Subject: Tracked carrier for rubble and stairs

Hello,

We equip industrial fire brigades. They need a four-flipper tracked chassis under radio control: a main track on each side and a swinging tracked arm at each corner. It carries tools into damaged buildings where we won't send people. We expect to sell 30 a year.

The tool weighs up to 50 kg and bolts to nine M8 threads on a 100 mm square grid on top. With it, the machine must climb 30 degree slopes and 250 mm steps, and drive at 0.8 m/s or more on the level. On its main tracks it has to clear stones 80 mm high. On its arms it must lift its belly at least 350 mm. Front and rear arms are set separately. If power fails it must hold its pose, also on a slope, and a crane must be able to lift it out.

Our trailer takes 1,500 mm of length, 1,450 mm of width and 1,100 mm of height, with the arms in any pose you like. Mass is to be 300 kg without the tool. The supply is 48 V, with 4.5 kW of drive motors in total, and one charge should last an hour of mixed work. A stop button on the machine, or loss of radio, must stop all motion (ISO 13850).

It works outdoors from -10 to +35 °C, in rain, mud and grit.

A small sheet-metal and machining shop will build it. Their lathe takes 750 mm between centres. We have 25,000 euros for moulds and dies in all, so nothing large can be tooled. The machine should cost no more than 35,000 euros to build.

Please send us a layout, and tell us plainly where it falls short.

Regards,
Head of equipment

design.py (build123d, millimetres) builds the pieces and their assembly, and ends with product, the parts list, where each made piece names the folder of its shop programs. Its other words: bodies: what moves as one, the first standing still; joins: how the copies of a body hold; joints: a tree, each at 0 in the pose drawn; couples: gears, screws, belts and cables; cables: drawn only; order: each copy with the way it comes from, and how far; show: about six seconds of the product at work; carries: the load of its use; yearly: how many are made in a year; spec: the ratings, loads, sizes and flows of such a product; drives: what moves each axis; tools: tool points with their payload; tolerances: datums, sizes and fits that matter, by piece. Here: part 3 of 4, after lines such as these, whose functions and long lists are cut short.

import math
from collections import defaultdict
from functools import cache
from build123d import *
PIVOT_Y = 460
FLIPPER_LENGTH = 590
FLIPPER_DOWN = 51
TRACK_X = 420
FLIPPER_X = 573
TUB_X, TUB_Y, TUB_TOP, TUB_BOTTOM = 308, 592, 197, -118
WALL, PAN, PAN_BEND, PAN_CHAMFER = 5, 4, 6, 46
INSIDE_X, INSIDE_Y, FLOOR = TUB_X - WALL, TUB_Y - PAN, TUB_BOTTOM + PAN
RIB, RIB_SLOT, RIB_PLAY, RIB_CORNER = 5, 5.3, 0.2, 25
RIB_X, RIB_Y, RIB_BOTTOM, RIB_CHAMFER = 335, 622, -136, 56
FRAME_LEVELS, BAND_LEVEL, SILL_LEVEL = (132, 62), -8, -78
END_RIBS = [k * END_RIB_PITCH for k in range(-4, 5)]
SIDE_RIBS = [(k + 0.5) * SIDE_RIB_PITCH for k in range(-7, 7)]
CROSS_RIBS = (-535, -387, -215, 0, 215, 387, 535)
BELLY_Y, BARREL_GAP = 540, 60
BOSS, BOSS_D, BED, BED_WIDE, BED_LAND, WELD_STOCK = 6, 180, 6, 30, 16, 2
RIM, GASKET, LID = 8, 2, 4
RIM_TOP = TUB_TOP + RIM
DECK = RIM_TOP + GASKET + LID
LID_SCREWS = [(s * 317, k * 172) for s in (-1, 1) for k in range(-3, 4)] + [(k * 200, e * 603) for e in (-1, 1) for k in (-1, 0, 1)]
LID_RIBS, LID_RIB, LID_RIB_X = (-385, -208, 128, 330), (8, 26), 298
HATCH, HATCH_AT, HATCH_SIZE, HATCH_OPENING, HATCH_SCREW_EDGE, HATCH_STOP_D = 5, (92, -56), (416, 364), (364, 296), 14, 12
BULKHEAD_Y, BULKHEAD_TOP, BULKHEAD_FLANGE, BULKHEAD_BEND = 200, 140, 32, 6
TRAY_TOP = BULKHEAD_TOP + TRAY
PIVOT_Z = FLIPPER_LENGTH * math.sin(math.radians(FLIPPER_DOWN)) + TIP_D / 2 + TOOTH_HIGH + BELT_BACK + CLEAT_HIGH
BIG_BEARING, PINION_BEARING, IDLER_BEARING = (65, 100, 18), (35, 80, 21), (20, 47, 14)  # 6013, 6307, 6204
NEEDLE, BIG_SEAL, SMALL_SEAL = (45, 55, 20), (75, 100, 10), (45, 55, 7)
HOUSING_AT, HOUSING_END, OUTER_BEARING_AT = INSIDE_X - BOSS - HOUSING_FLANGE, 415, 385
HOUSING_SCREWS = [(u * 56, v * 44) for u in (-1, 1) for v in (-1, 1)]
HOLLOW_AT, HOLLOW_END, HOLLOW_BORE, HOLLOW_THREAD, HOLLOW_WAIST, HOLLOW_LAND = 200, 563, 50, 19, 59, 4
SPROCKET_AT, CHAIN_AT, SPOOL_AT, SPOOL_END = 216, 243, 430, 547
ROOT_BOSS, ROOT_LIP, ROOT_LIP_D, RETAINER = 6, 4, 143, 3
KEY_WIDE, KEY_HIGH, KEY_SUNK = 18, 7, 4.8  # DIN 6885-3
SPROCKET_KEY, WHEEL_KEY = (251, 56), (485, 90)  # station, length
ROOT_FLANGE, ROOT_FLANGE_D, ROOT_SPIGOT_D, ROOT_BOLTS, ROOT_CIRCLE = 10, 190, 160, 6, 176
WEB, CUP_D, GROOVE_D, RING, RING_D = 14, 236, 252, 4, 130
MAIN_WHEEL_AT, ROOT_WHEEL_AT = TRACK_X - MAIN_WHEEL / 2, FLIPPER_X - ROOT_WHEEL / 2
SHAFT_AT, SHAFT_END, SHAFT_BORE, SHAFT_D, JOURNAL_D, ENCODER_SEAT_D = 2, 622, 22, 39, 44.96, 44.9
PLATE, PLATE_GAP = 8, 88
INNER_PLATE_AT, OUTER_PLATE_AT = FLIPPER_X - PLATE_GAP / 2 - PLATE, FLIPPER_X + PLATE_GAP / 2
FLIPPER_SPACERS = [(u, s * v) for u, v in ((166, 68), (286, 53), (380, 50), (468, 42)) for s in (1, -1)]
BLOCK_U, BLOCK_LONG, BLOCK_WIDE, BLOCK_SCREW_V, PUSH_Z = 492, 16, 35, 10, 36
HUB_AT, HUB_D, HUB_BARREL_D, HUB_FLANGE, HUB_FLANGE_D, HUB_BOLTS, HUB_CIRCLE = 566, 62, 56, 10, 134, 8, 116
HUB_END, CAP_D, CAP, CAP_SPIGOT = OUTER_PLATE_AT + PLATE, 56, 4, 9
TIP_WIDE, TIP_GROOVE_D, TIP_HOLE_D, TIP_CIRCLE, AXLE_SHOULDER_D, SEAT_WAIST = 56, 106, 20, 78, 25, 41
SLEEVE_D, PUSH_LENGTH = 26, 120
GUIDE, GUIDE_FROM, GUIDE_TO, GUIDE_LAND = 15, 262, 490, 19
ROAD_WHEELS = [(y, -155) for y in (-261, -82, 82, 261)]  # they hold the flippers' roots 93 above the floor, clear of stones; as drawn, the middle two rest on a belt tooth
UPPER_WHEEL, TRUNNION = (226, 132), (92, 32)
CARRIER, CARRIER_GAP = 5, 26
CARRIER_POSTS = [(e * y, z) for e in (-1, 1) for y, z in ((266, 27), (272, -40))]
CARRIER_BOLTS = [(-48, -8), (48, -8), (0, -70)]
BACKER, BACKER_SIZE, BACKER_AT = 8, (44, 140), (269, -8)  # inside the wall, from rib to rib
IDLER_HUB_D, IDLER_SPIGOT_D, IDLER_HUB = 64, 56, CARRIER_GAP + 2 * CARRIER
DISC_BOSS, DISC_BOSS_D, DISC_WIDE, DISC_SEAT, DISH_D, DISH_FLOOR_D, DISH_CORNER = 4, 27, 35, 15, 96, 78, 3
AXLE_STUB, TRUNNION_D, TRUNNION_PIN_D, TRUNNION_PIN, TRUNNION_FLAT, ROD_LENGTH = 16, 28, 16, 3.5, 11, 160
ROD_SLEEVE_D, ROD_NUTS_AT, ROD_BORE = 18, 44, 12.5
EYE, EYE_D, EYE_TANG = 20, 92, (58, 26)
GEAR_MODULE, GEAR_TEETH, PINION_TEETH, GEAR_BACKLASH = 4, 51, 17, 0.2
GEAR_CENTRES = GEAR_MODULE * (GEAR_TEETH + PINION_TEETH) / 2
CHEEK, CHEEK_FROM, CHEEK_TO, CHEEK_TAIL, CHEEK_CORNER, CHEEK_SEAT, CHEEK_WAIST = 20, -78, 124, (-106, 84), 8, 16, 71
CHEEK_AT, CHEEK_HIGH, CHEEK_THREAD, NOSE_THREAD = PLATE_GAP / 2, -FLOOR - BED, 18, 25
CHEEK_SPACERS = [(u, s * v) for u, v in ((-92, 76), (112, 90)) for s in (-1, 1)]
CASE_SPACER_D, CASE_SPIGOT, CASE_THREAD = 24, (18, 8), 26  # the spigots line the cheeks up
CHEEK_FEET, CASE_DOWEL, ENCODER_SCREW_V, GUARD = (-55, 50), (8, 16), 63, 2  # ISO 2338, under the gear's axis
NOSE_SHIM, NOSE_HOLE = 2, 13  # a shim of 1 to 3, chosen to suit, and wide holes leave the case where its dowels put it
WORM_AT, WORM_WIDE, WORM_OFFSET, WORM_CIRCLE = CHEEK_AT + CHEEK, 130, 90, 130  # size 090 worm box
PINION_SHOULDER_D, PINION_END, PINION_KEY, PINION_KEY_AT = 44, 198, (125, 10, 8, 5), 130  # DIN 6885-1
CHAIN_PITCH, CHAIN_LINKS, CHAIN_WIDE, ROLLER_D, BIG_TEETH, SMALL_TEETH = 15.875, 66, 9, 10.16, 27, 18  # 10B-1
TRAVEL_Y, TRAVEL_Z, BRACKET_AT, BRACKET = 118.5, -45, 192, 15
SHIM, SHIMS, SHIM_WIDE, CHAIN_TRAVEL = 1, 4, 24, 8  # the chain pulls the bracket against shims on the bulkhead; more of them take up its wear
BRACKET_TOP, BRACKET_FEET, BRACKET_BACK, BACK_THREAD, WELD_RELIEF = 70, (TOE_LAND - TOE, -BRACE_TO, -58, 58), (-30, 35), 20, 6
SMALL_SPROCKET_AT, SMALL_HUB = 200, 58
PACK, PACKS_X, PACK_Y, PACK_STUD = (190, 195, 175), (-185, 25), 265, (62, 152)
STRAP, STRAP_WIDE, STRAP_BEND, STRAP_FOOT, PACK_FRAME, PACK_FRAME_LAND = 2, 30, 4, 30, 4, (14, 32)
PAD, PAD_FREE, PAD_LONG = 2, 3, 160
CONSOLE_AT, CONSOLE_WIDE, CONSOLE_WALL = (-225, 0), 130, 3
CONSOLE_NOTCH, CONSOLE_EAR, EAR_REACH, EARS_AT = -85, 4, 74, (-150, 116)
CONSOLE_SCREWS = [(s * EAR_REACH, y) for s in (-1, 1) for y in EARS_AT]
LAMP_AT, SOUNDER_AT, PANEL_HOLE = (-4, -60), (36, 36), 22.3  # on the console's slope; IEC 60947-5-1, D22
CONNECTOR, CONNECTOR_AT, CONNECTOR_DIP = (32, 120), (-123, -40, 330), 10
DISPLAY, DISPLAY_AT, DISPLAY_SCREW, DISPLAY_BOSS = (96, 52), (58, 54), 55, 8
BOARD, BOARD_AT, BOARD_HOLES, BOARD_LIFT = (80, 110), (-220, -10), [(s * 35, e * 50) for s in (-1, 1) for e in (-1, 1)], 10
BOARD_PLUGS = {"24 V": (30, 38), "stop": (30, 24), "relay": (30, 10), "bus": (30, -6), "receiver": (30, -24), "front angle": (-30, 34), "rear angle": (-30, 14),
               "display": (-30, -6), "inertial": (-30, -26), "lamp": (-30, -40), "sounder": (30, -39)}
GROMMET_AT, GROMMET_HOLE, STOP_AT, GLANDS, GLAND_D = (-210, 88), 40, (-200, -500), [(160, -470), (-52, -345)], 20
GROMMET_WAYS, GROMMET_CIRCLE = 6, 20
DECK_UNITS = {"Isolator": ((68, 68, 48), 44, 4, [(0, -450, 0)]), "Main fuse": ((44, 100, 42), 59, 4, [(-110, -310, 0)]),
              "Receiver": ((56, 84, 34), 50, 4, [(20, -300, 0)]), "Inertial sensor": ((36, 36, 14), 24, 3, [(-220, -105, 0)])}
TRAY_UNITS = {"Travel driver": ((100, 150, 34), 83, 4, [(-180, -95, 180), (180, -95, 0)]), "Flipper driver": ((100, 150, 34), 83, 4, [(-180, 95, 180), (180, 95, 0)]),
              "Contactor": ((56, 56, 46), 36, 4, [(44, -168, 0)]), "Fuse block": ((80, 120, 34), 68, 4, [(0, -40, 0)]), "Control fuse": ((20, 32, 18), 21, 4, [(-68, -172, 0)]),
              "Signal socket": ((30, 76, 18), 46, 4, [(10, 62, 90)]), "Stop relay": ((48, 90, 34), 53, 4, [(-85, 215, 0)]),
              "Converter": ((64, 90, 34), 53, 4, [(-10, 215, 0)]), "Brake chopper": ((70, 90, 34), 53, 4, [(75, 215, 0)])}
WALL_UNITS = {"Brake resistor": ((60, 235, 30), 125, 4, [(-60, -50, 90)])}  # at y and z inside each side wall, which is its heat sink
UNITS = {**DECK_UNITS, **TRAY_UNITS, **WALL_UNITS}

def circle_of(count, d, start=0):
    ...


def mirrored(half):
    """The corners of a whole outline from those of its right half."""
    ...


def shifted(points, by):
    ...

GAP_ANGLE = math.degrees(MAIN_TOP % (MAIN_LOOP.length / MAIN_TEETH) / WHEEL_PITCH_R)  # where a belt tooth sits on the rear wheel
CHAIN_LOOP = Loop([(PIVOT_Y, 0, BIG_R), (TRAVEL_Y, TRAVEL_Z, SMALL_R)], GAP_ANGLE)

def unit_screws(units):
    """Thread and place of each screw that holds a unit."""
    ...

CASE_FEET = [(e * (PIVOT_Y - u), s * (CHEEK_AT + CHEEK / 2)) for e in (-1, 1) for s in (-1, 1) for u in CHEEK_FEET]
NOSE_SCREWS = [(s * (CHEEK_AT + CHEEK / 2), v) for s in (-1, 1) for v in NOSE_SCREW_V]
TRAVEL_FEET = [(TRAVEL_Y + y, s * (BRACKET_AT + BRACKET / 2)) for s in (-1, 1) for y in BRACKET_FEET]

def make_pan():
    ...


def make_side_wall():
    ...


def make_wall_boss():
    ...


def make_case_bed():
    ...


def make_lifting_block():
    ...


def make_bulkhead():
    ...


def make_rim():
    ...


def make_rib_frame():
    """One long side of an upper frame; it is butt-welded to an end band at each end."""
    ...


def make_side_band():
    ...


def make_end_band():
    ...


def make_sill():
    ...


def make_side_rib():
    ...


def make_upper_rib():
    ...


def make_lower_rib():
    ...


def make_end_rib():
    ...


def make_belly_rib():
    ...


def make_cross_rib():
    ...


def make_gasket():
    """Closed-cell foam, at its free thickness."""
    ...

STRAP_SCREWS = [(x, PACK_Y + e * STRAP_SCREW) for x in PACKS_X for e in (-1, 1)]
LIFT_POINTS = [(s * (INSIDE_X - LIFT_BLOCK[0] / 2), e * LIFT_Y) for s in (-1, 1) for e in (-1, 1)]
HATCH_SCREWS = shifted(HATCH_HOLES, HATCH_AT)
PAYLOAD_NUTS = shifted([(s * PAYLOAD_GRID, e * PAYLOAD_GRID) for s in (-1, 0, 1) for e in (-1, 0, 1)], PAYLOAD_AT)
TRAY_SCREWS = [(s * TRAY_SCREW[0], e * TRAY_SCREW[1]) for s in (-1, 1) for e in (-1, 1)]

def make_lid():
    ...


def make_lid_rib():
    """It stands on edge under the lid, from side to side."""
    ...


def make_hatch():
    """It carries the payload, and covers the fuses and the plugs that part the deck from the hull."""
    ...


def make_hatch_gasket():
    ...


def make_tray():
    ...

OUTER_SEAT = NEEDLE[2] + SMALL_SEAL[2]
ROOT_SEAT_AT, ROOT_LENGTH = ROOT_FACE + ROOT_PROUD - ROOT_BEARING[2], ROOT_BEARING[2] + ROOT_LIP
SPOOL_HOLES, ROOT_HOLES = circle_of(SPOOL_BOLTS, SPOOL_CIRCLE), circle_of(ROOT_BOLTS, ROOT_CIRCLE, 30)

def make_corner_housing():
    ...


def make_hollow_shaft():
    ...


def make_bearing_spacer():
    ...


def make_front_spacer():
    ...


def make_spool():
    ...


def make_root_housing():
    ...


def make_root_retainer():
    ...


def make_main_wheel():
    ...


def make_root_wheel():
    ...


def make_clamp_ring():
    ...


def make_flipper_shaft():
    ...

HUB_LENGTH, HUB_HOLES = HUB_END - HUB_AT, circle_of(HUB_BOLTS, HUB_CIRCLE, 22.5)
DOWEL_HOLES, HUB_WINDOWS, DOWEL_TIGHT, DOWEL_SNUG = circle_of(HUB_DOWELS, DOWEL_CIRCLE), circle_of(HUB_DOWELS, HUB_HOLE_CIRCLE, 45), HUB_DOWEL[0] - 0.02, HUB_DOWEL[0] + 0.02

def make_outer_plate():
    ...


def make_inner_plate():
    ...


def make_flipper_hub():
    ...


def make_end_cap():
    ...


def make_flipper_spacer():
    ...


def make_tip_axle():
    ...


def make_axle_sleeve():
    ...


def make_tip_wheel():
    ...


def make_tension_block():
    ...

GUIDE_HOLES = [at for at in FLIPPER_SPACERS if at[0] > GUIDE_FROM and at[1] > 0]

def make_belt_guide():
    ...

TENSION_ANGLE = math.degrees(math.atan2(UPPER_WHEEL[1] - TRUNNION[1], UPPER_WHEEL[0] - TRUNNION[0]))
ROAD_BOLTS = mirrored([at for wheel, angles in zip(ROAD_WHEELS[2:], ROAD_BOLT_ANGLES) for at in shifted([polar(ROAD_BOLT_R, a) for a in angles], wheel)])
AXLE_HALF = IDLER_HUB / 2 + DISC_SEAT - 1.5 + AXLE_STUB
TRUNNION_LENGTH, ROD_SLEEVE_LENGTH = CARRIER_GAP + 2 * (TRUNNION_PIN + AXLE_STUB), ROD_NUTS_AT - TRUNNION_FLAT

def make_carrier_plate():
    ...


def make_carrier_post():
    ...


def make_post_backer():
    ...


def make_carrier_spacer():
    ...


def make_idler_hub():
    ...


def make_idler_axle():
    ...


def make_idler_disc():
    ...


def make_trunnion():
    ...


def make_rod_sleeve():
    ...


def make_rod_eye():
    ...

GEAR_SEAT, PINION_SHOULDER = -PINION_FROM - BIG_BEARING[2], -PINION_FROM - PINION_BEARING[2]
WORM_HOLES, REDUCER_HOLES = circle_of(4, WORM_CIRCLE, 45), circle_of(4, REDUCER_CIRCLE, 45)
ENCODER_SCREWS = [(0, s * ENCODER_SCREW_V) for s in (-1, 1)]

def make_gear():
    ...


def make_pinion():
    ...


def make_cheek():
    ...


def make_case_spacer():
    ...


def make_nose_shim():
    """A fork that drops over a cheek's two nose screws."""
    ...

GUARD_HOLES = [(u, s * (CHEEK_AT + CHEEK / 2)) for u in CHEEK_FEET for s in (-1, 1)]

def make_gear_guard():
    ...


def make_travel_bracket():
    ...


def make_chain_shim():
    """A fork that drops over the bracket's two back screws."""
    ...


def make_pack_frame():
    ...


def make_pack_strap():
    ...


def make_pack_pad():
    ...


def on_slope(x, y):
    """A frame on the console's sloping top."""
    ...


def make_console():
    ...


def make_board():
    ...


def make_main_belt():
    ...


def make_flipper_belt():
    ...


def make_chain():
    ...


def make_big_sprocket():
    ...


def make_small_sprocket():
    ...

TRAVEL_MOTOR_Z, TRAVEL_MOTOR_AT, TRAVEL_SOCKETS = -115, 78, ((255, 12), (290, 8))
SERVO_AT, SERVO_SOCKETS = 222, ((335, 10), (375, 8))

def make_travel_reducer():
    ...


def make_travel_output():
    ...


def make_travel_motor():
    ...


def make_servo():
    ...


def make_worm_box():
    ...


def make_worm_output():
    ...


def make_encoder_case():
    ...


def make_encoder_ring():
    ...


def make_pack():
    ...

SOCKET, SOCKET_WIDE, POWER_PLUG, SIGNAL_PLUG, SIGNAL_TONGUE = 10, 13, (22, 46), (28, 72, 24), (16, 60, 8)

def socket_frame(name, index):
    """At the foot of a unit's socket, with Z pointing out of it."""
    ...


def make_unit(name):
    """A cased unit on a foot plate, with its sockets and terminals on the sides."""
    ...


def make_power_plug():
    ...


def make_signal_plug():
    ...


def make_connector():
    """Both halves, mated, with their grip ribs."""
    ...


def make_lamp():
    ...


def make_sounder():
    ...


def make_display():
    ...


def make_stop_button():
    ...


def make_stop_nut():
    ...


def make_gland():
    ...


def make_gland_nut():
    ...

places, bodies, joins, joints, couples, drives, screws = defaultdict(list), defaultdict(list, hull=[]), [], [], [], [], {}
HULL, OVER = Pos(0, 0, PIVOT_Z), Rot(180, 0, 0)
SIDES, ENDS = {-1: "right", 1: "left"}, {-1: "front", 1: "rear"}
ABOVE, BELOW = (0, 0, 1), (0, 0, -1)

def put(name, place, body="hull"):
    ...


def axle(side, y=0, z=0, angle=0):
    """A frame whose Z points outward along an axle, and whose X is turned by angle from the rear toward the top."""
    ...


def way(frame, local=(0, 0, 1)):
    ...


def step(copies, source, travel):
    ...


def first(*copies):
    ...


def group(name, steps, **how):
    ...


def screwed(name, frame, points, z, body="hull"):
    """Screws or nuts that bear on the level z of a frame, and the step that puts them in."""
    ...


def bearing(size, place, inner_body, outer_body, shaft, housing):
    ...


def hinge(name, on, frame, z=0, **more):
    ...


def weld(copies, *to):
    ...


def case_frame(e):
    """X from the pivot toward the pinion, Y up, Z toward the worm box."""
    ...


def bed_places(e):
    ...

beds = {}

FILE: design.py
def hull_weldment():
    """MIG fillets, continuous round the tub and stitched along the ribs."""
    pan = put("Pan", HULL * Pos(0, 0, TUB_BOTTOM) * Rot(0, 0, 90))
    walls = {s: put("Side wall", axle(1) * Pos(0, 0, s * (TUB_X - WALL / 2) - WALL / 2)) for s in SIDES}
    level = lambda z, turn=0: HULL * Rot(0, 0, turn) * Pos(0, 0, z - RIB / 2)
    beds.update({e: [put("Case bed", place) for place in bed_places(e)] for e in ENDS})
    steps = [first(pan), step(weld(beds[-1] + beds[1], pan), ABOVE, 20)] + [step(weld([walls[s]], pan), (s, 0, 0), 20) for s in SIDES]
    for s in SIDES:
        inside = [put("Wall boss", axle(s, e * PIVOT_Y) * Pos(0, 0, INSIDE_X - BOSS)) for e in ENDS] + [put("Lifting block", HULL * Pos(*at, DECK - LID)) for at in LIFT_POINTS if at[0] * s > 0]
        steps.append(step(weld(inside, walls[s]), (-s, 0, 0), 20))
    steps.append(step(weld([put("Bulkhead", HULL * Rot(0, 0, turn) * Location(Plane((0, BULKHEAD_Y, FLOOR), (-1, 0, 0), (0, 1, 0)))) for turn in (0, 180)], pan, *walls.values()), ABOVE, 330))
    for s in SIDES:
        strips = [put(name, level(z, 90 - 90 * s)) for name, z in (("Sill", SILL_LEVEL), ("Side band", BAND_LEVEL), *[("Rib frame", z) for z in FRAME_LEVELS])]
        steps.append(step(weld(strips, walls[s]), (s, 0, 0), 60))
    steps += [step(weld([put("End band", level(z, 90 - 90 * e)) for z in (BAND_LEVEL, *FRAME_LEVELS)], pan), (0, e, 0), 110) for e in ENDS]
    for s in SIDES:
        upright = lambda y: HULL * Rot(0, 0, 90 - 90 * s) * Pos(TUB_X, y + RIB / 2, 0) * Rot(90, 0, 0)
        ribs = [put(name, upright(y)) for y in SIDE_RIBS for name in (("Upper rib", "Lower rib") if abs(abs(y) - PIVOT_Y) < BARREL_GAP else ("Side rib",))]
        steps.append(step(weld(ribs, walls[s]), (s, 0, 0), 40))
    steps += [step(weld([put("End rib", Rot(0, 0, 90 - 90 * e) * axle(1) * Pos(0, 0, x - RIB / 2)) for x in END_RIBS], pan), (0, e, 0), 90) for e in ENDS]
    middle = (TUB_BOTTOM + RIB_BOTTOM) / 2
    steps.append(step(weld([put("Cross rib", HULL * Pos(0, y + RIB / 2, middle) * Rot(90, 0, 0)) for y in CROSS_RIBS], pan), BELOW, 30))
    steps.append(step(weld([put("Belly rib", axle(1, 0, middle) * Pos(0, 0, x - RIB / 2)) for x in END_RIBS], pan), BELOW, 30))
    return steps + [step(weld([put("Rim", HULL * Pos(0, 0, TUB_TOP))], pan, *walls.values()), ABOVE, 20)]


def track_name(s, e):
    return f"{SIDES[s]} track" if e > 0 else f"{SIDES[s]} front wheel"

def wheel_frame(s, e):
    return axle(s, e * PIVOT_Y, 0, GAP_ANGLE + 180 if e > 0 else -GAP_ANGLE)


def flipper_frame(s, e):
    return axle(s, e * PIVOT_Y, 0, -FLIPPER_DOWN if e > 0 else 180 + FLIPPER_DOWN)


big_sprocket, main_wheel, root_wheel, tip_wheel, main_belt = {}, {}, {}, {}, {}


def corner_cartridge(s, e):
    """Built aside and pushed out through the wall; its flange is bedded in sealant, as are the carrier posts."""
    body, fixed, frame, out, back = track_name(s, e), axle(s, e * PIVOT_Y), wheel_frame(s, e), (s, 0, 0), (-s, 0, 0)
    at = lambda z: frame * Pos(0, 0, z)
    housing, shaft = put("Corner housing", fixed * Pos(0, 0, HOUSING_AT)), put("Hollow shaft", at(HOLLOW_AT), body)
    seal = put("Corner seal", at(HOUSING_END - BIG_SEAL[2]))
    needles = [put("Needle bearing", at(z), body) for z in (HOLLOW_AT, HOLLOW_END - OUTER_SEAT)]
    small_seal = put("Shaft seal", at(HOLLOW_END - SMALL_SEAL[2]), body)
    joins.extend([[seal, housing, "press"]] + [[part, shaft, "press"] for part in (*needles, small_seal)])
    steps = [first(housing), step(bearing(6013, at(OUTER_BEARING_AT), body, "hull", shaft, housing), out, 40), step(seal, out, 20), step(shaft, out, 230),
             step(put("Bearing spacer", at(HOUSING_AT + BIG_BEARING[2]), body), back, 200), step(bearing(6013, at(HOUSING_AT), body, "hull", shaft, housing), back, 110)]
    if e > 0:
        big_sprocket[s] = put("Big sprocket", at(SPROCKET_AT), body)
        steps += [step(put("Sprocket key", frame * Pos(BIG_BEARING[0] / 2 - KEY_SUNK, 0, SPROCKET_KEY[0]), body), way(frame, (1, 0, 0)), 20), step(big_sprocket[s], back, 90)]
    else:
        steps.append(step(put("Front spacer", at(SPROCKET_AT), body), back, 90))
    steps += [step(put("Locknut", at(SPROCKET_AT) * OVER, body), back, 20), step(needles[0], back, 25), step(needles[1], out, 30), step(small_seal, out, 10)]
    hinge(body, "hull", frame, TRACK_X)
    return group(f"{body} cartridge", steps, path=[[-s * 280, 0, 0], [0, 0, 320]]) + [screwed("Screw M10x25", fixed, HOUSING_SCREWS, TUB_X)]


def corner_wheel(s, e):
    """Built aside; the main wheel goes on last, as it covers the root retainer's screws."""
    body, frame, out, back = track_name(s, e), wheel_frame(s, e), (s, 0, 0), (-s, 0, 0)
    spool, main_wheel[s, e] = put("Spool", frame * Pos(0, 0, SPOOL_AT), body), put("Main wheel", frame * Pos(0, 0, MAIN_WHEEL_AT), body)
    steps = [first(spool), *inner_frame(s, e, spool), step(main_wheel[s, e], back, 50), step(put("Clamp ring", frame * Pos(0, 0, SPOOL_AT - RING), body), back, 70),
             screwed("Locking screw M8x40", frame * OVER, SPOOL_HOLES, RING - SPOOL_AT, body)]
    return [step(put("Wheel key", frame * Pos(BIG_BEARING[0] / 2 - KEY_SUNK, 0, WHEEL_KEY[0]), body), way(frame, (1, 0, 0)), 20),
            *group(f"{body} spool", steps, **{"from": out, "travel": 210}), step(put("Locknut", frame * Pos(0, 0, SPOOL_END), body), out, 20)]


idlers, outer_discs = defaultdict(list), {}


def carrier(s):
    out, back, frame = (s, 0, 0), (-s, 0, 0), axle(1) * Pos(0, 0, s * TRACK_X)
    outward, inward = (frame, frame * Rot(0, 180, 0))[::s]
    face, discs, trunnions = CARRIER_GAP / 2 + CARRIER, [], mirrored([TRUNNION])
    steps = [first(put("Carrier plate", inward * Pos(0, 0, CARRIER_GAP / 2)))]
    for k, (y, z) in enumerate(ROAD_WHEELS + mirrored([UPPER_WHEEL]), 1):
        body, centre = f"{SIDES[s]} idler {k}", axle(s, y, z) * Pos(0, 0, TRACK_X)
        hub, pin = put("Idler hub", centre * Pos(0, 0, -IDLER_HUB / 2)), put("Idler axle", centre * Pos(0, 0, -AXLE_HALF), body)
        rings = [bearing(6204, half * Pos(0, 0, IDLER_HUB / 2 - IDLER_BEARING[2]), body, "hull", pin, hub) for half in (centre, centre * OVER)]
        steps += group(body, [first(hub), step(rings[0], out, 20), step(pin, back, 80), step(rings[1], back, 50)], **{"from": out, "travel": 70})
        discs.append([(put("Idler disc", half * Pos(0, 0, IDLER_HUB / 2), body), put("Flange nut", half * Pos(0, 0, IDLER_HUB / 2 + DISC_SEAT), body)) for half in (centre, centre * OVER)])
        idlers[s].append((body, discs[-1][0][0]))
        hinge(body, "hull", centre)
    steps.append(step([put("Carrier spacer", frame * Pos(*at, -CARRIER_GAP / 2)) for at in CARRIER_POSTS + CARRIER_BOLTS + ROAD_BOLTS], out, 30))
    for e in ENDS:
        # The rod is screwed through its eye, tight against the hub, and slides in the trunnion. A nut on the sleeve lifts the hub in its fork, a second nut locks it,
        # and the flange nuts then clamp the trunnion. Tensioners are drawn as set and have no joint
        pivot = frame * Pos(e * TRUNNION[0], TRUNNION[1]) * Rot(0, 0, 90 - e * (90 - TENSION_ANGLE))
        reach, along, down = math.dist(UPPER_WHEEL, TRUNNION), pivot * Rot(0, 90, 0), way(pivot, (-1, 0, 0))
        rod = [first(put("Rod eye", pivot * Pos(reach, 0, -EYE / 2) * Rot(0, 0, 180))), step(put("Tension rod", along * Pos(0, 0, reach - IDLER_HUB_D / 2)), down, 30)]
        rod += [step(put("Nut M12", along * Pos(0, 0, ROD_NUTS_AT + at) * Rot(0, 0, 30)), down, 100) for at in (10.8, 0)]
        rod += [step(put("Rod sleeve", along * Pos(0, 0, TRUNNION_FLAT)), down, 75), step(put("Trunnion", pivot * Pos(0, 0, -TRUNNION_LENGTH / 2)), down, 45)]
        steps += group(f"{SIDES[s]} {ENDS[e]} tensioner", rod, **{"from": out, "travel": 70})
    steps += [step(put("Carrier plate", outward * Pos(0, 0, CARRIER_GAP / 2)), out, 50),
              screwed("Washer M10", outward, ROAD_BOLTS, face), screwed("Bolt M10x50", outward, ROAD_BOLTS, face + 2),  # the washers keep the bolts' ends off the inner discs' ribs
              screwed("Bolt M10x50", outward, CARRIER_BOLTS, face), screwed("Lock nut M10", inward, CARRIER_BOLTS + ROAD_BOLTS, face),
              screwed("Flange nut", outward, trunnions, face), screwed("Flange nut", inward, trunnions, face),
              screwed("Carrier post", inward, CARRIER_POSTS, face), screwed("Bolt M10x60", outward, CARRIER_POSTS, face)]
    steps += [step([wheel[1][part] for wheel in discs], back, 45) for part in (0, 1)]
    outer_discs[s] = [step([wheel[0][part] for wheel in discs], out, 70) for part in (0, 1)]
    backers = [put("Post backer", axle(e, e * BACKER_AT[0], BACKER_AT[1], 90 - 90 * e) * Pos(0, 0, e * s * (INSIDE_X - BACKER / 2) - BACKER / 2)) for e in ENDS]
    return group(f"{SIDES[s]} carrier", steps, **{"from": out, "travel": 260}) + [step(backers, back, 20), screwed("Screw M10x35", inward, CARRIER_POSTS, TRACK_X - INSIDE_X + BACKER)]


def travel_drive(s):
    body, out, middle = f"{SIDES[s]} travel output", (s, 0, 0), s * (BRACKET_AT + BRACKET / 2)
    frame = axle(s, TRAVEL_Y, TRAVEL_Z, 180) * Pos(0, 0, BRACKET_AT)
    turning = axle(s, TRAVEL_Y, TRAVEL_Z, CHAIN_LOOP.phase(CHAIN_LINKS, (TRAVEL_Y, TRAVEL_Z)) + 180)
    reducer, case, output = put("Travel reducer", frame), put("Travel motor", frame), put("Travel output", turning * Pos(0, 0, BRACKET_AT), body)
    sprocket, end = put("Small sprocket", turning * Pos(0, 0, SMALL_SPROCKET_AT), body), SMALL_SPROCKET_AT + SMALL_HUB
    steps = [first(reducer, case, output), step(put("Travel bracket", axle(1, TRAVEL_Y, TRAVEL_Z, 90) * Pos(0, 0, middle - BRACKET / 2)), out, 70), screwed("Screw M8x30", frame, REDUCER_HOLES, BRACKET),
             step(sprocket, out, 65), screwed("Large washer M12", turning, [(0, 0)], end, body), screwed("Locking screw M12x25", turning, [(0, 0)], end + 3, body)]
    joins.append([sprocket, output, "press"])
    chain, feet = put("Chain", axle(1) * Pos(0, 0, s * (CHAIN_AT + CHAIN_WIDE / 2))), [(x, -y) for y, x in TRAVEL_FEET if x * s > 0]
    hinge(body, "hull", turning, CHAIN_AT)
    couples.append({"follows": body, "drive": track_name(s, 1), "between": [sprocket, big_sprocket[s]], "belt": chain})
    drives.append({"joint": track_name(s, 1), "by": [reducer, output], "rated": 180, "peak": 360, "speed": 400, "brake": True})
    wall = HULL * Location(Plane((middle, BULKHEAD_Y, TRAVEL_Z), (-1, 0, 0), (0, 1, 0)))
    return [*group(f"{SIDES[s]} travel drive", steps, **{"from": ABOVE, "travel": 330}), {"put": [chain], "in_place": "wound"},  # closed by its connecting link
            *[step(put("Chain shim", wall * Pos(0, 0, -k * SHIM)), ABOVE, 260) for k in range(1, SHIMS + 1)], screwed("Bolt M8x25", wall, [(0, z) for z in BRACKET_BACK], PAN), *floor_screws("Screw M8x20", feet)]


def floor_screws(name, points):
    """The feet cover their holes in the floor, and are bedded in sealant."""
    return [screwed("Large washer M8", HULL * OVER, points, -TUB_BOTTOM), screwed(name, HULL * OVER, points, 2 - TUB_BOTTOM)]


def flipper_drive(e):
    body, pinion_body, frame = f"{ENDS[e]} flippers", f"{ENDS[e]} pinion", case_frame(e)
    out, back, gear_turn = (-e, 0, 0), (e, 0, 0), 180 + FLIPPER_DOWN
    turning = frame * Pos(GEAR_CENTRES, 0, 0) * Rot(0, 0, 180 + 180 / PINION_TEETH - gear_turn * GEAR_TEETH / PINION_TEETH)
    cheeks = [put("Cheek", half * Pos(0, 0, CHEEK_AT)) for half in (frame, frame * OVER)]
    gear, pinion = put("Gear", frame * Rot(0, 0, gear_turn), body), put("Pinion", turning, pinion_body)
    worm_place = frame * Pos(GEAR_CENTRES, 0, WORM_AT)
    worm, servo, output = put("Worm box", worm_place), put("Servo", worm_place), put("Worm output", turning * Pos(0, 0, WORM_AT), pinion_body)
    rings = [bearing(6013, half * Pos(0, 0, GEAR_SEAT), body, "hull", gear, cheek) + bearing(6307, half * Pos(GEAR_CENTRES, 0, PINION_SHOULDER), pinion_body, "hull", pinion, cheek)
             for half, cheek in zip((frame, frame * OVER), cheeks)]
    key = put("Pinion key", turning * Pos(PINION_BEARING[0] / 2 - PINION_KEY[3], 0, PINION_KEY_AT), pinion_body)
    ring_place = frame * OVER * Pos(0, 0, WORM_AT + 0.5) * Rot(0, 0, -90)
    top = frame * Rot(-90, 0, 0)
    steps = [first(cheeks[0]), step(rings[0][:2], back, 30), step(rings[0][2:], back, 30), step([put("Case spacer", frame * Pos(*at, -CHEEK_AT - CASE_SPIGOT[1])) for at in CHEEK_SPACERS], back, 20),
             screwed("Button screw M10x35", frame, CHEEK_SPACERS, WORM_AT), step(pinion, back, 260), step(key, way(turning, (1, 0, 0)), 20), step([worm, servo, output], out, 140),
             screwed("Screw M10x35", frame * OVER, shifted(WORM_HOLES, (GEAR_CENTRES, 0)), -CHEEK_AT), step(gear, back, 130),
             step(rings[1][:2], back, 30), step(rings[1][2:], back, 30), step(cheeks[1], back, 30), screwed("Button screw M10x35", frame * OVER, CHEEK_SPACERS, WORM_AT),
             step([put("Encoder case", frame * OVER * Pos(0, 0, WORM_AT)), put("Encoder ring", ring_place, body)], back, 20), screwed("Screw M5x16", frame * OVER, ENCODER_SCREWS, WORM_AT + 4),
             step(put("Gear guard", top * Pos(0, 0, CHEEK_HIGH)), ABOVE, 30), screwed("Button screw M8x16", top, GUARD_HOLES, CHEEK_HIGH + GUARD)]
    # From 100 below level to 135 above; the controller lets only one pair at a time fold in over the tracks
    joints.append({"name": body, "type": "hinge", "on": "hull", "moves": body, "at": [0, e * PIVOT_Y, PIVOT_Z], "axis": [e, 0, 0], "range": [FLIPPER_DOWN - 100, FLIPPER_DOWN + 135]})
    hinge(pinion_body, "hull", turning)
    couples.append({"follows": pinion_body, "drive": body, "ratio": -e * GEAR_TEETH / PINION_TEETH, "between": [pinion, gear]})
    drives.append({"joint": body, "by": [worm, output], "rated": 1400, "peak": 2100, "speed": 12, "brake": True})
    lock = step(put("Set screw M5x8", ring_place * Pos(ENCODER_SEAT_D / 2 + 8, 0, 27) * Rot(0, 90, 0), body), ABOVE, 20)
    bulkhead = HULL * Location(Plane((0, e * BULKHEAD_Y, 0), (e, 0, 0), (0, -e, 0)))
    dowels = [put("Case dowel", place) for place in bed_places(e)]
    joins.extend([dowel, bed, "press"] for dowel, bed in zip(dowels, beds[e]))
    shims = [put("Nose shim", bulkhead * Pos(s * (CHEEK_AT + CHEEK / 2), 0, -PAN - NOSE_SHIM)) for s in SIDES]
    return [step(dowels, ABOVE, 20), *group(f"{ENDS[e]} gear case", steps, **{"from": ABOVE, "travel": 340}), *floor_screws("Screw M8x25", [(x, -y) for y, x in CASE_FEET if y * e > 0]),
            step(shims, ABOVE, 130), screwed("Washer M10", bulkhead, NOSE_SCREWS, 0), screwed("Screw M10x30", bulkhead, NOSE_SCREWS, 2)], lock


def side_screws(half, face, body):
    return [screwed("Screw M6x20", half, [(BLOCK_U, v * BLOCK_SCREW_V) for v in (-1, 1)], face, body), screwed("Washer M8", half, [(FLIPPER_LENGTH, 0)], face, body),
            screwed("Button screw M8x25", half, [(FLIPPER_LENGTH, 0)], face + 1.6, body)]


def inner_frame(s, e, spool):
    """The root bearing is pressed onto the bare spool by its inner ring, with retaining compound, and the flipper's inner half is built round it."""
    body, tip_body, wheel_body = f"{ENDS[e]} flippers", f"{SIDES[s]} {ENDS[e]} tip", track_name(s, e)
    out, back, frame, turning = (s, 0, 0), (-s, 0, 0), flipper_frame(s, e), wheel_frame(s, e)
    middle, face = frame * Pos(0, 0, FLIPPER_X), PLATE_GAP / 2 + PLATE
    tip = middle * Pos(FLIPPER_LENGTH, 0, 0)
    spacers = {at: put("Flipper spacer", middle * Pos(*at, -PLATE_GAP / 2), body) for at in FLIPPER_SPACERS}
    guides = [put("Belt guide", half * Pos(0, 0, -GUIDE / 2), body) for half in (middle, middle * OVER)]
    joins.extend([guide, spacers[u, side * v], "press"] for guide, side in zip(guides, (1, -1)) for u, v in GUIDE_HOLES)
    wheel, pin = put("Tip wheel", tip * Pos(0, 0, -TIP_WIDE / 2), tip_body), put("Tip axle", tip * Pos(0, 0, -PLATE_GAP / 2), body)
    rings = [bearing(6204, half * Pos(0, 0, TIP_WIDE / 2 - IDLER_BEARING[2]), body, tip_body, pin, wheel) for half in (tip, tip * OVER)]
    push = middle * Rot(0, -90, 0)
    pushers = [(z, 0) for z in (-PUSH_Z, PUSH_Z)]
    jacks = [first(*[put("Locking screw M8x120", push * Pos(*at, PUSH_LENGTH + SLEEVE_D / 2 - FLIPPER_LENGTH), body) for at in pushers]),  # turned by a ball-end key through the plates' windows
             step(put("Tension block", middle * Pos(BLOCK_U, 0, 0), body), way(frame, (1, 0, 0)), 110)]
    housing = put("Root housing", frame * Pos(0, 0, INNER_PLATE_AT - ROOT_FLANGE), body)
    sleeves = [put("Axle sleeve", half * Pos(0, 0, TIP_WIDE / 2), body) for half in (tip, tip * OVER)]
    root = [step(bearing(61824, turning * Pos(0, 0, SPOOL_AT + ROOT_SEAT_AT), wheel_body, body, spool, None), out, 40), step(housing, out, 40)]
    tip_wheel[s, e] = wheel
    hinge(tip_body, body, tip)
    return [*root, step(put("Inner plate", frame * Pos(0, 0, INNER_PLATE_AT), body), out, 40), step(put("Root retainer", frame * Pos(0, 0, INNER_PLATE_AT - ROOT_FLANGE) * OVER, body), back, 90),
            screwed("Screw M6x20", frame * OVER, ROOT_HOLES, RETAINER + ROOT_FLANGE - INNER_PLATE_AT, body), step(list(spacers.values()), out, 20), screwed("Button screw M10x25", middle * OVER, FLIPPER_SPACERS, face, body), step(guides, out, 60),
            *group(tip_body, [first(wheel), step(rings[0], out, 20), step(pin, back, 90), step(rings[1], back, 40), step(sleeves[0], out, 20), step(sleeves[1], back, 20)], **{"from": out, "travel": 100}),
            *group(f"{tip_body} jacks", jacks, path=[way(frame, (-60, 0, 0)), way(frame, (0, 0, 100))]), *side_screws(middle * OVER, face, body)]


def flipper(s, e):
    body, tip_body, wheel_body = f"{ENDS[e]} flippers", f"{SIDES[s]} {ENDS[e]} tip", track_name(s, e)
    out, frame, turning = (s, 0, 0), flipper_frame(s, e), wheel_frame(s, e)
    middle, face = frame * Pos(0, 0, FLIPPER_X), PLATE_GAP / 2 + PLATE
    root_wheel[s, e], belt = put("Root wheel", turning * Pos(0, 0, ROOT_WHEEL_AT), wheel_body), put("Flipper belt", middle if s == e else middle * OVER, body)
    hub, dowels = put("Flipper hub", frame * Pos(0, 0, HUB_AT), body), screwed("Hub dowel", frame, DOWEL_HOLES, OUTER_PLATE_AT - HUB_FLANGE, body)
    joins.extend([dowel, hub, "press"] for dowel in dowels["put"])
    outer = [first(hub), dowels, step(put("Outer plate", frame * Pos(0, 0, OUTER_PLATE_AT), body), out, 20), screwed("Button screw M8x20", middle, HUB_HOLES, face, body)]
    couples.append({"follows": tip_body, "drive": wheel_body, "between": [tip_wheel[s, e], root_wheel[s, e]], "belt": belt})
    return [step(put("Flipper shaft", frame * Pos(0, 0, SHAFT_AT), body), out, 580),
            step(root_wheel[s, e], out, 100), step(put("Clamp ring", turning * Pos(0, 0, SPOOL_END), wheel_body), out, 90), screwed("Locking screw M8x40", turning, SPOOL_HOLES, SPOOL_END + RING, wheel_body),  # crosswise, to 8 N m
            {"put": [belt], "in_place": "wound"},  # endless: it slips over the wheels while the tip is backed off
            *group(f"{tip_body} plate", outer, **{"from": out, "travel": 70}),
            screwed("Washer M10", middle, FLIPPER_SPACERS[:4], face, body), screwed("Screw M10x30", middle, FLIPPER_SPACERS[:4], face + 2, body),
            screwed("Button screw M10x25", middle, FLIPPER_SPACERS[4:], face, body), *side_screws(middle, face, body), screwed("End cap", frame, [(0, 0)], HUB_END - CAP_SPIGOT, body)]


TIE_ROD = 2 * (HUB_END + CAP + 16)


def tie_rod(e):
    body = f"{ENDS[e]} flippers"
    return [step(put("Tie rod", flipper_frame(1, e) * Pos(0, 0, TIE_ROD / 2), body), (1, 0, 0), TIE_ROD)] + [screwed("Lock nut M12", flipper_frame(s, e), [(0, 0)], HUB_END + CAP, body) for s in SIDES]


def unit_place(name, k=0):
    """Drivers on the right are turned round, so that their motor sockets face the wall."""
    if name in WALL_UNITS:
        s, (y, z, _) = list(SIDES)[k], UNITS[name][3][0]
        return HULL * Location(Plane((s * INSIDE_X, y, z), (0, 0, 1), (-s, 0, 0)))
    x, y, turn = UNITS[name][3][k]
    return HULL * Pos(x, y, DECK if name in DECK_UNITS else TRAY_TOP) * Rot(0, 0, turn)


def fitted(units, z):
    steps = [step([put(name, unit_place(name, k)) for name, unit in units.items() for k in range(len(unit[3]))], ABOVE, 30)]
    return steps + [screwed(f"Screw M{d}x8", HULL, points, z + 3) for d in (3, 4) if (points := [at for size, at in unit_screws(units) if size == d])]


def brake_resistor(k, s):
    place, reach = unit_place("Brake resistor", k), UNITS["Brake resistor"][1]
    return [step(put("Brake resistor", place), (-s, 0, 0), 20), screwed("Screw M4x8", place, [(0, -reach), (0, reach)], 3)]


def flipped(points):
    return [(x, -y) for x, y in points]


def clinched(name, sheet, points, underside):
    nuts = screwed(name, HULL * OVER, flipped(points), -underside)
    joins.extend([nut, sheet, "press"] for nut in nuts["put"])
    return nuts


def deck():
    under, board_holes, base = HULL * OVER, shifted(BOARD_HOLES, BOARD_AT), HULL * Pos(*CONSOLE_AT, DECK)
    window = HULL * Location(Plane((CONSOLE_AT[0] - CONSOLE_WIDE / 2, DISPLAY_AT[0], DECK + DISPLAY_AT[1]), (0, -1, 0), (-1, 0, 0)))
    console = [first(put("Console", base)), screwed("Display", window, [(0, 0)], 0), screwed("Tapping screw 2.9x9.5", window, [(DISPLAY_SCREW, 0), (-DISPLAY_SCREW, 0)], 3)]
    for name, at in (("Ready lamp", LAMP_AT), ("Sounder", SOUNDER_AT)):
        console += [screwed(name, base * on_slope(*at), [(0, 0)], 0), screwed("Stop button nut", base * on_slope(*at) * OVER, [(0, 0)], CONSOLE_WALL)]
    lid = put("Lid", HULL * Pos(0, 0, DECK - LID))
    ribs = weld([put("Lid rib", HULL * Pos(0, y + LID_RIB[0] / 2, DECK - LID) * Rot(90, 0, 0)) for y in LID_RIBS], lid)  # stitched on both sides
    return [first(lid), step(ribs, BELOW, 20), clinched("Clinch nut", lid, STRAP_SCREWS + HATCH_SCREWS, DECK - LID), screwed("Grommet", HULL, [GROMMET_AT], DECK - LID),
            screwed("Gland", HULL, GLANDS, DECK), screwed("Gland nut", under, flipped(GLANDS), LID - DECK),
            screwed("Stop button", HULL, [STOP_AT], DECK), screwed("Stop button nut", under, flipped([STOP_AT]), LID - DECK), *fitted(DECK_UNITS, DECK),
            screwed("Standoff", HULL, board_holes, DECK), screwed("Controller board", HULL, [BOARD_AT], DECK + BOARD_LIFT), screwed("Screw M3x8", HULL, board_holes, DECK + BOARD_LIFT + 1.6),
            *group("console", console, **{"from": ABOVE, "travel": 60}), screwed("Screw M4x8", HULL, shifted(CONSOLE_SCREWS, CONSOLE_AT), DECK + CONSOLE_EAR)]


POWER_SOCKETS = (("Contactor", 0), ("Fuse block", 1))


def hatch():
    """The deck's leads are plugged in through the opening, which is then closed."""
    steps, top = [], DECK + GASKET + HATCH
    for name, index in POWER_SOCKETS:
        place = unit_place(name) * socket_frame(name, index)
        steps.append({"put": [put("Power plug", place)], "path": [way(place, (0, 0, SOCKET + 1)), [0, 0, 100]]})
        joins.append([steps[-1]["put"][0], f"{name}-1", "press"])
    steps.append(screwed("Signal plug", unit_place("Signal socket"), [(0, 0)], UNITS["Signal socket"][0][2]))
    joins.append(["Signal plug-1", "Signal socket-1", "press"])
    plate = put("Hatch", HULL * Pos(*HATCH_AT, top - HATCH))
    return [*steps, screwed("Hatch gasket", HULL, [HATCH_AT], DECK), screwed("Hatch stop", HULL, HATCH_SCREWS, DECK),
            *group("hatch", [first(plate), clinched("Payload nut", plate, PAYLOAD_NUTS, top - HATCH)], **{"from": ABOVE, "travel": 40}), screwed("Button screw M6x16", HULL, HATCH_SCREWS, top)]


def batteries():
    packs, pads = (screwed(name, HULL, [(x, PACK_Y) for x in PACKS_X], z) for name, z in (("Battery pack", DECK), ("Pack pad", DECK + PACK[2])))
    joins.extend([pad, pack, "glue"] for pad, pack in zip(pads["put"], packs["put"]))  # self-adhesive
    return [screwed("Pack frame", HULL, [(0, 0)], DECK), packs, pads, step([put("Pack strap", HULL * Pos(x, PACK_Y, DECK + PACK[2] + PAD) * Rot(0, 0, 90)) for x in PACKS_X], ABOVE, 190),
            screwed("Screw M6x16", HULL, STRAP_SCREWS, DECK + PACK_FRAME + STRAP), step(put("Battery connector", HULL * Pos(*CONNECTOR_AT) * Rot(90 + CONNECTOR_DIP, 0, 0)), ABOVE, 60)]


def electrics():
    tray = [first(put("Tray", HULL * Pos(0, 0, BULKHEAD_TOP))), *fitted(TRAY_UNITS, TRAY_TOP)]
    return [*group("tray", tray, **{"from": ABOVE, "travel": 90}), screwed("Screw M4x8", HULL, TRAY_SCREWS, TRAY_TOP), screwed("Gasket", HULL, [(0, 0)], RIM_TOP), screwed("Lid stop", HULL, LID_SCREWS, RIM_TOP),
            *group("deck", deck(), **{"from": ABOVE, "travel": 60}), screwed("Button screw M5x12", HULL, LID_SCREWS, DECK), screwed("Lifting plug", HULL, LIFT_POINTS, DECK), *hatch(), *batteries()]


CORNERS = [(s, e) for s in SIDES for e in ENDS]
order = hull_weldment()  # screws and tension rods that have no lock nut or locking patch go in with threadlocker, which also seals the lid's tapped holes
for k, s in enumerate(SIDES):
    order += brake_resistor(k, s)
for corner in CORNERS:
    order += corner_cartridge(*corner)
for s in SIDES:
    order += carrier(s)
for s in SIDES:
    order += travel_drive(s)
encoder_locks = []
for e in ENDS:
    steps, lock = flipper_drive(e)
    order += steps
    encoder_locks.append(lock)
for corner in CORNERS:
    order += corner_wheel(*corner)
for s in SIDES:
    main_belt[s] = put("Main belt", axle(1) * Pos(0, 0, s * TRACK_X))
    # Endless: with the tensioners down and the outer discs still off, it slides on together with its two main wheels; here it is laid on them
    order += [{"put": [main_belt[s]], "in_place": "wound"}, *outer_discs[s]]
    couples += [{"follows": body, "drive": track_name(s, 1), "between": [wheel, main_wheel[s, 1]], "belt": main_belt[s]} for body, wheel in [(track_name(s, -1), main_wheel[s, -1]), *idlers[s]]]
for corner in CORNERS:
    order += flipper(*corner)
order += tie_rod(-1) + tie_rod(1) + encoder_locks + electrics()


# ================================================================ cables
def socket(place, at, outward):
    return list((place * Pos(*at)).position), way(place, outward)


def port(name, index, k=0):
    return socket(unit_place(name, k) * socket_frame(name, index), (0, 0, SOCKET), ABOVE)


def power_plug(k):
    return socket(places["Power plug"][k], (0, 0, POWER_PLUG[1]), ABOVE)


def stud(k, s):
    return socket(places["Battery pack"][k], (s * PACK_STUD[0], -PACK[1] / 2 - 14, PACK_STUD[1]), (0, -1, 0))


def plug(name):
    return socket(places["Controller board"][0], (*BOARD_PLUGS[name], 1.6), ABOVE)


def via(x, y, z, *heading):
    return [x, y, PIVOT_Z + z], list(Vector(heading).normalized())


def gland(k):
    return [via(*GLANDS[k], DECK + 28, *BELOW), via(*GLANDS[k], DECK - 9, *BELOW)]


def into_console(k, name):
    """Up through the grommet, side by side, and over to a plug on the board."""
    x, y = shifted(circle_of(GROMMET_WAYS, GROMMET_CIRCLE), GROMMET_AT)[k]
    px, py, _ = plug(name)[0]
    return [via(x, y, DECK - LID - 3, *ABOVE), via(x, y, DECK + 20, *ABOVE), via((x + px) / 2, (y + py) / 2, DECK + 40 + 6 * k, px - x, py - y, 0), plug(name)]


def deck_lead(k, way_in, name, colour, *over):
    """From the signal plug, over the right flipper driver and up into the console."""
    start = socket(places["Signal plug"][0], (5 * (k - 2), SIGNAL_PLUG[1] / 2, 17), (0, 1, 0))
    return cable(4, colour, start, via(-118, start[0][1], UNDER_LID, *RIGHT), *over, *into_console(way_in, name))


def cable(d, colour, *route):
    *start, (end, outward) = route
    return {"d": d, "finish": f"{colour} plastic", "through": [["hull", *point] for point in start] + [["hull", end, [-v for v in outward]]]}


AFT, FORE, LEFT, RIGHT, UNDER_LID = (0, 1, 0), (0, -1, 0), (1, 0, 0), (-1, 0, 0), 191
CONNECTOR_ENDS = [socket(places["Battery connector"][0], (0, 0, z), outward) for z, outward in ((0, BELOW), (CONNECTOR[1], ABOVE))]

# 48 V class (two 25.6 V packs in series, 58.4 V when full; 150 A, 300 A for 10 s): 110 A with all drives at their rating and 182 A with all at their peak, losses counted.
#   Plus goes through the 175 A main fuse, the isolator and the contactor to the fuse block, minus to its bar; 35 mm2, each with a plug under the hatch.
#   80 A each, 16 mm2: the two travel drivers (37 A rated, 67 A peak). 30 A each, 6 mm2: the two flipper drivers (18 A rated, 24 A peak).
#   Each driver has a motor cable (3 x 6 mm2 for travel, 3 x 2.5 mm2 for flippers, and the brake's pair) and an encoder cable to its motor.
#   50 A, 6 mm2: the brake chopper, on the drivers' side of the contactor. From 60 V it turns up to 2.2 kW into the two resistors, also with full packs or after a stop.
# 24 V, 4 A (converter, fed ahead of the contactor through the 5 A control fuse): controller board, both angle encoders, stop relay.
#   The stop button and the board's switch lie in series with the stop relay. Its contacts feed the contactor's coil and the stop line, which carries every
#   driver's safe-torque-off inputs and the only supply of its brake. The button, or loss of radio, thus drops all four spring brakes by wire.
# 5 V, 0.3 A (regulator on the board): controller, receiver, inertial sensor, display, lamp, sounder. One RS-485 bus reaches drivers and angle encoders.
cables = [
    cable(12, "red", stud(0, 1), CONNECTOR_ENDS[0]),
    cable(12, "red", CONNECTOR_ENDS[1], port("Main fuse", 0)),
    cable(12, "black", stud(0, -1), via(-200, 108, 382, 1, 0, 0.3), via(40, 108, 382, 1, 0, -0.3), stud(1, 1)),
    cable(12, "red", port("Main fuse", 1), via(-195, -395, 246, *FORE), via(-130, -450, 256, *LEFT), port("Isolator", 0)),
    cable(12, "red", port("Isolator", 1), via(114, -460, 280, 1, -0.2, 0.1), *gland(0), via(GLANDS[0][0], -430, 162, *AFT), via(158, -226, 168, *AFT), power_plug(0)),
    cable(12, "black", stud(1, -1), via(-72, 60, 318, -0.3, -1, -0.6), via(-88, -120, 268, *FORE), via(-56, -300, 282, 0.1, -1, 0), *gland(1), via(-48, -305, 162, 0.2, 1, 0), power_plug(1)),
    cable(12, "red", port("Contactor", 1), port("Fuse block", 0)),
    cable(3, "red", port("Contactor", 3), port("Control fuse", 0)),
    cable(3, "red", port("Control fuse", 1), via(-100, -156, 168, 0, 1, 0.6), via(-86, -90, 174, *AFT), via(-80, 110, 170, *AFT), port("Converter", 0)),
    cable(3, "black", port("Fuse block", 11), via(-68, -18, 171, *AFT), via(-66, 100, 164, *AFT), via(-20, 138, 172, *LEFT), port("Converter", 1)),
    cable(10, "black", port("Fuse block", 10), via(84, -4, 173, *AFT), via(90, 110, 171, *AFT), port("Brake chopper", 1)),
    cable(4, "red", port("Converter", 2), via(-50, 290, 161, *RIGHT), port("Stop relay", 3)),
    cable(4, "red", port("Converter", 3), via(21, 286, 161, *LEFT), via(31, 255, 161, *FORE), via(31, 165, 161, *FORE), port("Signal socket", 2)),
    cable(4, "yellow", port("Signal socket", 3), via(-36, 122, 152, -1, 0.4, 0), port("Stop relay", 1)),
    cable(4, "yellow", port("Stop relay", 2), via(-112, 286, 161, *RIGHT), via(-122, 255, 170, *FORE), via(-116, 130, 175, *FORE), via(-100, -100, 180, *FORE), via(-50, -150, 184, *LEFT), port("Contactor", 2)),
    cable(4, "grey", socket(places["Encoder case"][0], (62, 0, 12), (1, 0, 0)), via(-80, -350, 70, *ABOVE), via(-104, -270, 168, *AFT), via(-110, -160, 174, *AFT), via(-92, 60, 172, *AFT),
          via(-45, 112, 156, *LEFT), port("Signal socket", 4)),
    cable(4, "grey", socket(places["Encoder case"][1], (62, 0, 12), (1, 0, 0)), via(90, 350, 70, *ABOVE), via(124, 286, 152, 0, -1, 0.4), via(122, 165, 152, *FORE), via(70, 134, 152, *RIGHT), port("Signal socket", 1)),
    cable(4, "grey", port("Signal socket", 0), via(70, 116, 152, 1, 0.5, 0), port("Flipper driver", 5, 1)),
    cable(4, "grey", port("Travel driver", 4, 1), via(80, -122, 152, -1, 0.3, 0), via(50, -120, 150, *RIGHT), via(-50, -120, 150, *RIGHT), port("Travel driver", 5)),
    cable(5, "yellow", port("Stop relay", 0), via(-100, 144, 161, *FORE), port("Flipper driver", 6)),
    cable(5, "yellow", port("Travel driver", 7), via(-50, -114, 150, *LEFT), via(50, -114, 150, *LEFT), port("Travel driver", 6, 1)),
    deck_lead(0, 4, "front angle", "grey"), deck_lead(1, 5, "24 V", "red"), deck_lead(2, 0, "relay", "yellow"),
    deck_lead(3, 1, "bus", "grey"), deck_lead(4, 2, "rear angle", "grey", via(-180, 104, UNDER_LID, *RIGHT)),
    cable(4, "yellow", socket(places["Stop button"][0], (0, 0, -42), BELOW), via(-200, -478, 150, *AFT), via(-205, -215, 170, *AFT), via(-205, -165, UNDER_LID, *AFT),
          via(-220, 60, UNDER_LID, *AFT), *into_console(3, "stop")),
    cable(4, "white", port("Receiver", 0), via(-60, -248, 226, -0.6, 1, 0.2), via(-100, -215, 226, -1, 0.8, 0), via(-128, -110, 218, *AFT), via(-148, CONSOLE_NOTCH, DECK + 3.5, *RIGHT),
          via(-165, CONSOLE_NOTCH, DECK + 3.5, *RIGHT), via(-184, -76, DECK + 22, 0, 0.4, 1), via(-188, -52, DECK + 42, *AFT), plug("receiver")),
    cable(3, "white", port("Inertial sensor", 0), via(-180, -98, DECK + 20, 0, 0.5, 1), via(-200, -76, DECK + 28, -1, 0.5, 0), via(-236, -44, DECK + 34, -1, 0.6, 0), plug("inertial")),
    cable(3, "white", socket(places["Display"][0], (30, 0, -14), BELOW), via(-256, 6, DECK + 48, 0.2, -1, -0.3), plug("display")),
    cable(2, "white", socket(places["Ready lamp"][0], (0, 0, -18), BELOW), via(-238, -50, DECK + 32, *RIGHT), plug("lamp")),
    cable(2, "white", socket(places["Sounder"][0], (0, 0, -24), BELOW), via(-178, 10, DECK + 54, 0, -1, -0.3), via(-184, -34, DECK + 40, 0, -1, -0.3), plug("sounder")),
]
for k, s in enumerate(SIDES):
    for n, (driver, d) in enumerate((("Travel driver", 8), ("Flipper driver", 5))):
        for pole, colour in enumerate(("red", "black")):
            cables.append(cable(d, colour, port("Fuse block", 2 + 4 * k + 2 * n + pole), port(driver, 2 + (pole if s > 0 else 1 - pole), k)))
    for d, colour, index, x in ((4, "grey", 4, 102), (5, "yellow", 6, 92)):  # bus and stop line go on from driver to driver
        cables.append(cable(d, colour, port("Flipper driver", index + 1 - k, k), via(s * x, 22, 151, *FORE), via(s * x, -22, 151, *FORE), port("Travel driver", index + k, k)))
    for lead, (colour, travel_d, servo_d) in enumerate((("orange", 14, 11), ("grey", 6, 6))):
        start, end = socket(places["Travel motor"][k], (TRAVEL_SOCKETS[lead][0], 0, TRAVEL_MOTOR_Z + 71), ABOVE), port("Travel driver", 1 - lead if s > 0 else lead, k)
        cables.append(cable(travel_d, colour, start, via(s * 215, start[0][1], 0, s, 0, 1.5), via(s * 286, end[0][1], 112, *ABOVE), end))
        start, end = socket(places["Servo"][1 - k], (SERVO_SOCKETS[lead][0], WORM_OFFSET, WORM_WIDE / 2 + 56), ABOVE), port("Flipper driver", lead if s > 0 else 1 - lead, k)
        cables.append(cable(servo_d, colour, start, via(s * (282 - 14 * lead), (start[0][1] + end[0][1]) / 2, 122, 0, end[0][1] - start[0][1], 90), end))
    start, end = port("Brake resistor", 0, k), port("Brake chopper", 2 + k)
    cables.append(cable(7, "white", start, via(s * 290, 120, 110, 0, 1, 0.6), via(s * 280, 230, 164, *AFT), via(s * 200, 304, 166, -s, 0, 0), via(end[0][0] + s * 34, 304, 164, -s, 0, 0), end))


# ================================================================ assembly
def copies(name, piece):
    return [place * piece for place in places[name]]


if __name__ == "__main__":
    assembly = Compound(children=[
        *copies("Pan", make_pan()),  # Pan
        *copies("Side wall", make_side_wall()),  # Side wall
        *copies("Wall boss", make_wall_boss()),  # Wall boss
        *copies("Case bed", make_case_bed()),  # Case bed
        *copies("Lifting block", make_lifting_block()),  # Lifting block
        *copies("Bulkhead", make_bulkhead()),  # Bulkhead
        *copies("Rim", make_rim()),  # Rim
        *copies("Rib frame", make_rib_frame()),  # Rib frame
        *copies("End band", make_end_band()),  # End band
        *copies("Side band", make_side_band()),  # Side band
        *copies("Sill", make_sill()),  # Sill
        *copies("Side rib", make_side_rib()),  # Side rib
        *copies("Upper rib", make_upper_rib()),  # Upper rib
        *copies("Lower rib", make_lower_rib()),  # Lower rib
        *copies("End rib", make_end_rib()),  # End rib
        *copies("Belly rib", make_belly_rib()),  # Belly rib
        *copies("Cross rib", make_cross_rib()),  # Cross rib
        *copies("Gasket", make_gasket()),  # Gasket
        *copies("Lid", make_lid()),  # Lid
        *copies("Lid rib", make_lid_rib()),  # Lid rib
        *copies("Hatch", make_hatch()),  # Hatch
        *copies("Hatch gasket", make_hatch_gasket()),  # Hatch gasket
        *copies("Tray", make_tray()),  # Tray
        *copies("Corner housing", make_corner_housing()),  # Corner housing
        *copies("Hollow shaft", make_hollow_shaft()),  # Hollow shaft
        *copies("Bearing spacer", make_bearing_spacer()),  # Bearing spacer
        *copies("Front spacer", make_front_spacer()),  # Front spacer
        *copies("Spool", make_spool()),  # Spool
        *copies("Main wheel", make_main_wheel()),  # Main wheel
        *copies("Root wheel", make_root_wheel()),  # Root wheel
        *copies("Root housing", make_root_housing()),  # Root housing
        *copies("Root retainer", make_root_retainer()),  # Root retainer
        *copies("Clamp ring", make_clamp_ring()),  # Clamp ring
        *copies("Flipper shaft", make_flipper_shaft()),  # Flipper shaft
        *copies("Outer plate", make_outer_plate()),  # Outer plate
        *copies("Inner plate", make_inner_plate()),  # Inner plate
        *copies("Flipper hub", make_flipper_hub()),  # Flipper hub
        *copies("End cap", make_end_cap()),  # End cap
        *copies("Flipper spacer", make_flipper_spacer()),  # Flipper spacer
        *copies("Tip axle", make_tip_axle()),  # Tip axle
        *copies("Axle sleeve", make_axle_sleeve()),  # Axle sleeve
        *copies("Tip wheel", make_tip_wheel()),  # Tip wheel
        *copies("Tension block", make_tension_block()),  # Tension block
        *copies("Belt guide", make_belt_guide()),  # Belt guide
        *copies("Carrier plate", make_carrier_plate()),  # Carrier plate
        *copies("Carrier post", make_carrier_post()),  # Carrier post
        *copies("Post backer", make_post_backer()),  # Post backer
        *copies("Carrier spacer", make_carrier_spacer()),  # Carrier spacer
        *copies("Idler hub", make_idler_hub()),  # Idler hub
        *copies("Idler axle", make_idler_axle()),  # Idler axle
        *copies("Idler disc", make_idler_disc()),  # Idler disc
        *copies("Trunnion", make_trunnion()),  # Trunnion
        *copies("Rod sleeve", make_rod_sleeve()),  # Rod sleeve
        *copies("Rod eye", make_rod_eye()),  # Rod eye
        *copies("Gear", make_gear()),  # Gear
        *copies("Pinion", make_pinion()),  # Pinion
        *copies("Cheek", make_cheek()),  # Cheek
        *copies("Case spacer", make_case_spacer()),  # Case spacer
        *copies("Nose shim", make_nose_shim()),  # Nose shim
        *copies("Gear guard", make_gear_guard()),  # Gear guard
        *copies("Travel bracket", make_travel_bracket()),  # Travel bracket
        *copies("Chain shim", make_chain_shim()),  # Chain shim
        *copies("Pack pad", make_pack_pad()),  # Pack pad
        *copies("Pack frame", make_pack_frame()),  # Pack frame
        *copies("Pack strap", make_pack_strap()),  # Pack strap
        *copies("Console", make_console()),  # Console
        *copies("Controller board", make_board()),  # Controller board
        *copies("Main belt", make_main_belt()),  # Main belt
        *copies("Flipper belt", make_flipper_belt()),  # Flipper belt
        *copies("Chain", make_chain()),  # Chain
        *copies("Big sprocket", make_big_sprocket()),  # Big sprocket
        *copies("Small sprocket", make_small_sprocket()),  # Small sprocket
        *copies("Travel reducer", make_travel_reducer()),  # Travel reducer
        *copies("Travel motor", make_travel_motor()),  # Travel motor
        *copies("Travel output", make_travel_output()),  # Travel output
        *copies("Worm box", make_worm_box()),  # Worm box
        *copies("Servo", make_servo()),  # Servo
        *copies("Worm output", make_worm_output()),  # Worm output
        *copies("Encoder case", make_encoder_case()),  # Encoder case
        *copies("Encoder ring", make_encoder_ring()),  # Encoder ring
        *copies("Battery pack", make_pack()),  # Battery pack
        *copies("Isolator", make_unit("Isolator")),  # Isolator
        *copies("Main fuse", make_unit("Main fuse")),  # Main fuse
        *copies("Receiver", make_unit("Receiver")),  # Receiver
        *copies("Inertial sensor", make_unit("Inertial sensor")),  # Inertial sensor
        *copies("Travel driver", make_unit("Travel driver")),  # Travel driver
        *copies("Flipper driver", make_unit("Flipper driver")),  # Flipper driver
        *copies("Contactor", make_unit("Contactor")),  # Contactor
        *copies("Fuse block", make_unit("Fuse block")),  # Fuse block
        *copies("Control fuse", make_unit("Control fuse")),  # Control fuse
        *copies("Converter", make_unit("Converter")),  # Converter
        *copies("Stop relay", make_unit("Stop relay")),  # Stop relay
        *copies("Brake chopper", make_unit("Brake chopper")),  # Brake chopper
        *copies("Brake resistor", make_unit("Brake resistor")),  # Brake resistor
        *copies("Signal socket", make_unit("Signal socket")),  # Signal socket
        *copies("Signal plug", make_signal_plug()),  # Signal plug
        *copies("Power plug", make_power_plug()),  # Power plug
        *copies("Battery connector", make_connector()),  # Battery connector
        *copies("Ready lamp", make_lamp()),  # Ready lamp
        *copies("Sounder", make_sounder()),  # Sounder
        *copies("Display", make_display()),  # Display
        *copies("Stop button", make_stop_button()),  # Stop button
        *copies("Stop button nut", make_stop_nut()),  # Stop button nut
        *copies("Gland", make_gland()),  # Gland
        *copies("Gland nut", make_gland_nut()),  # Gland nut
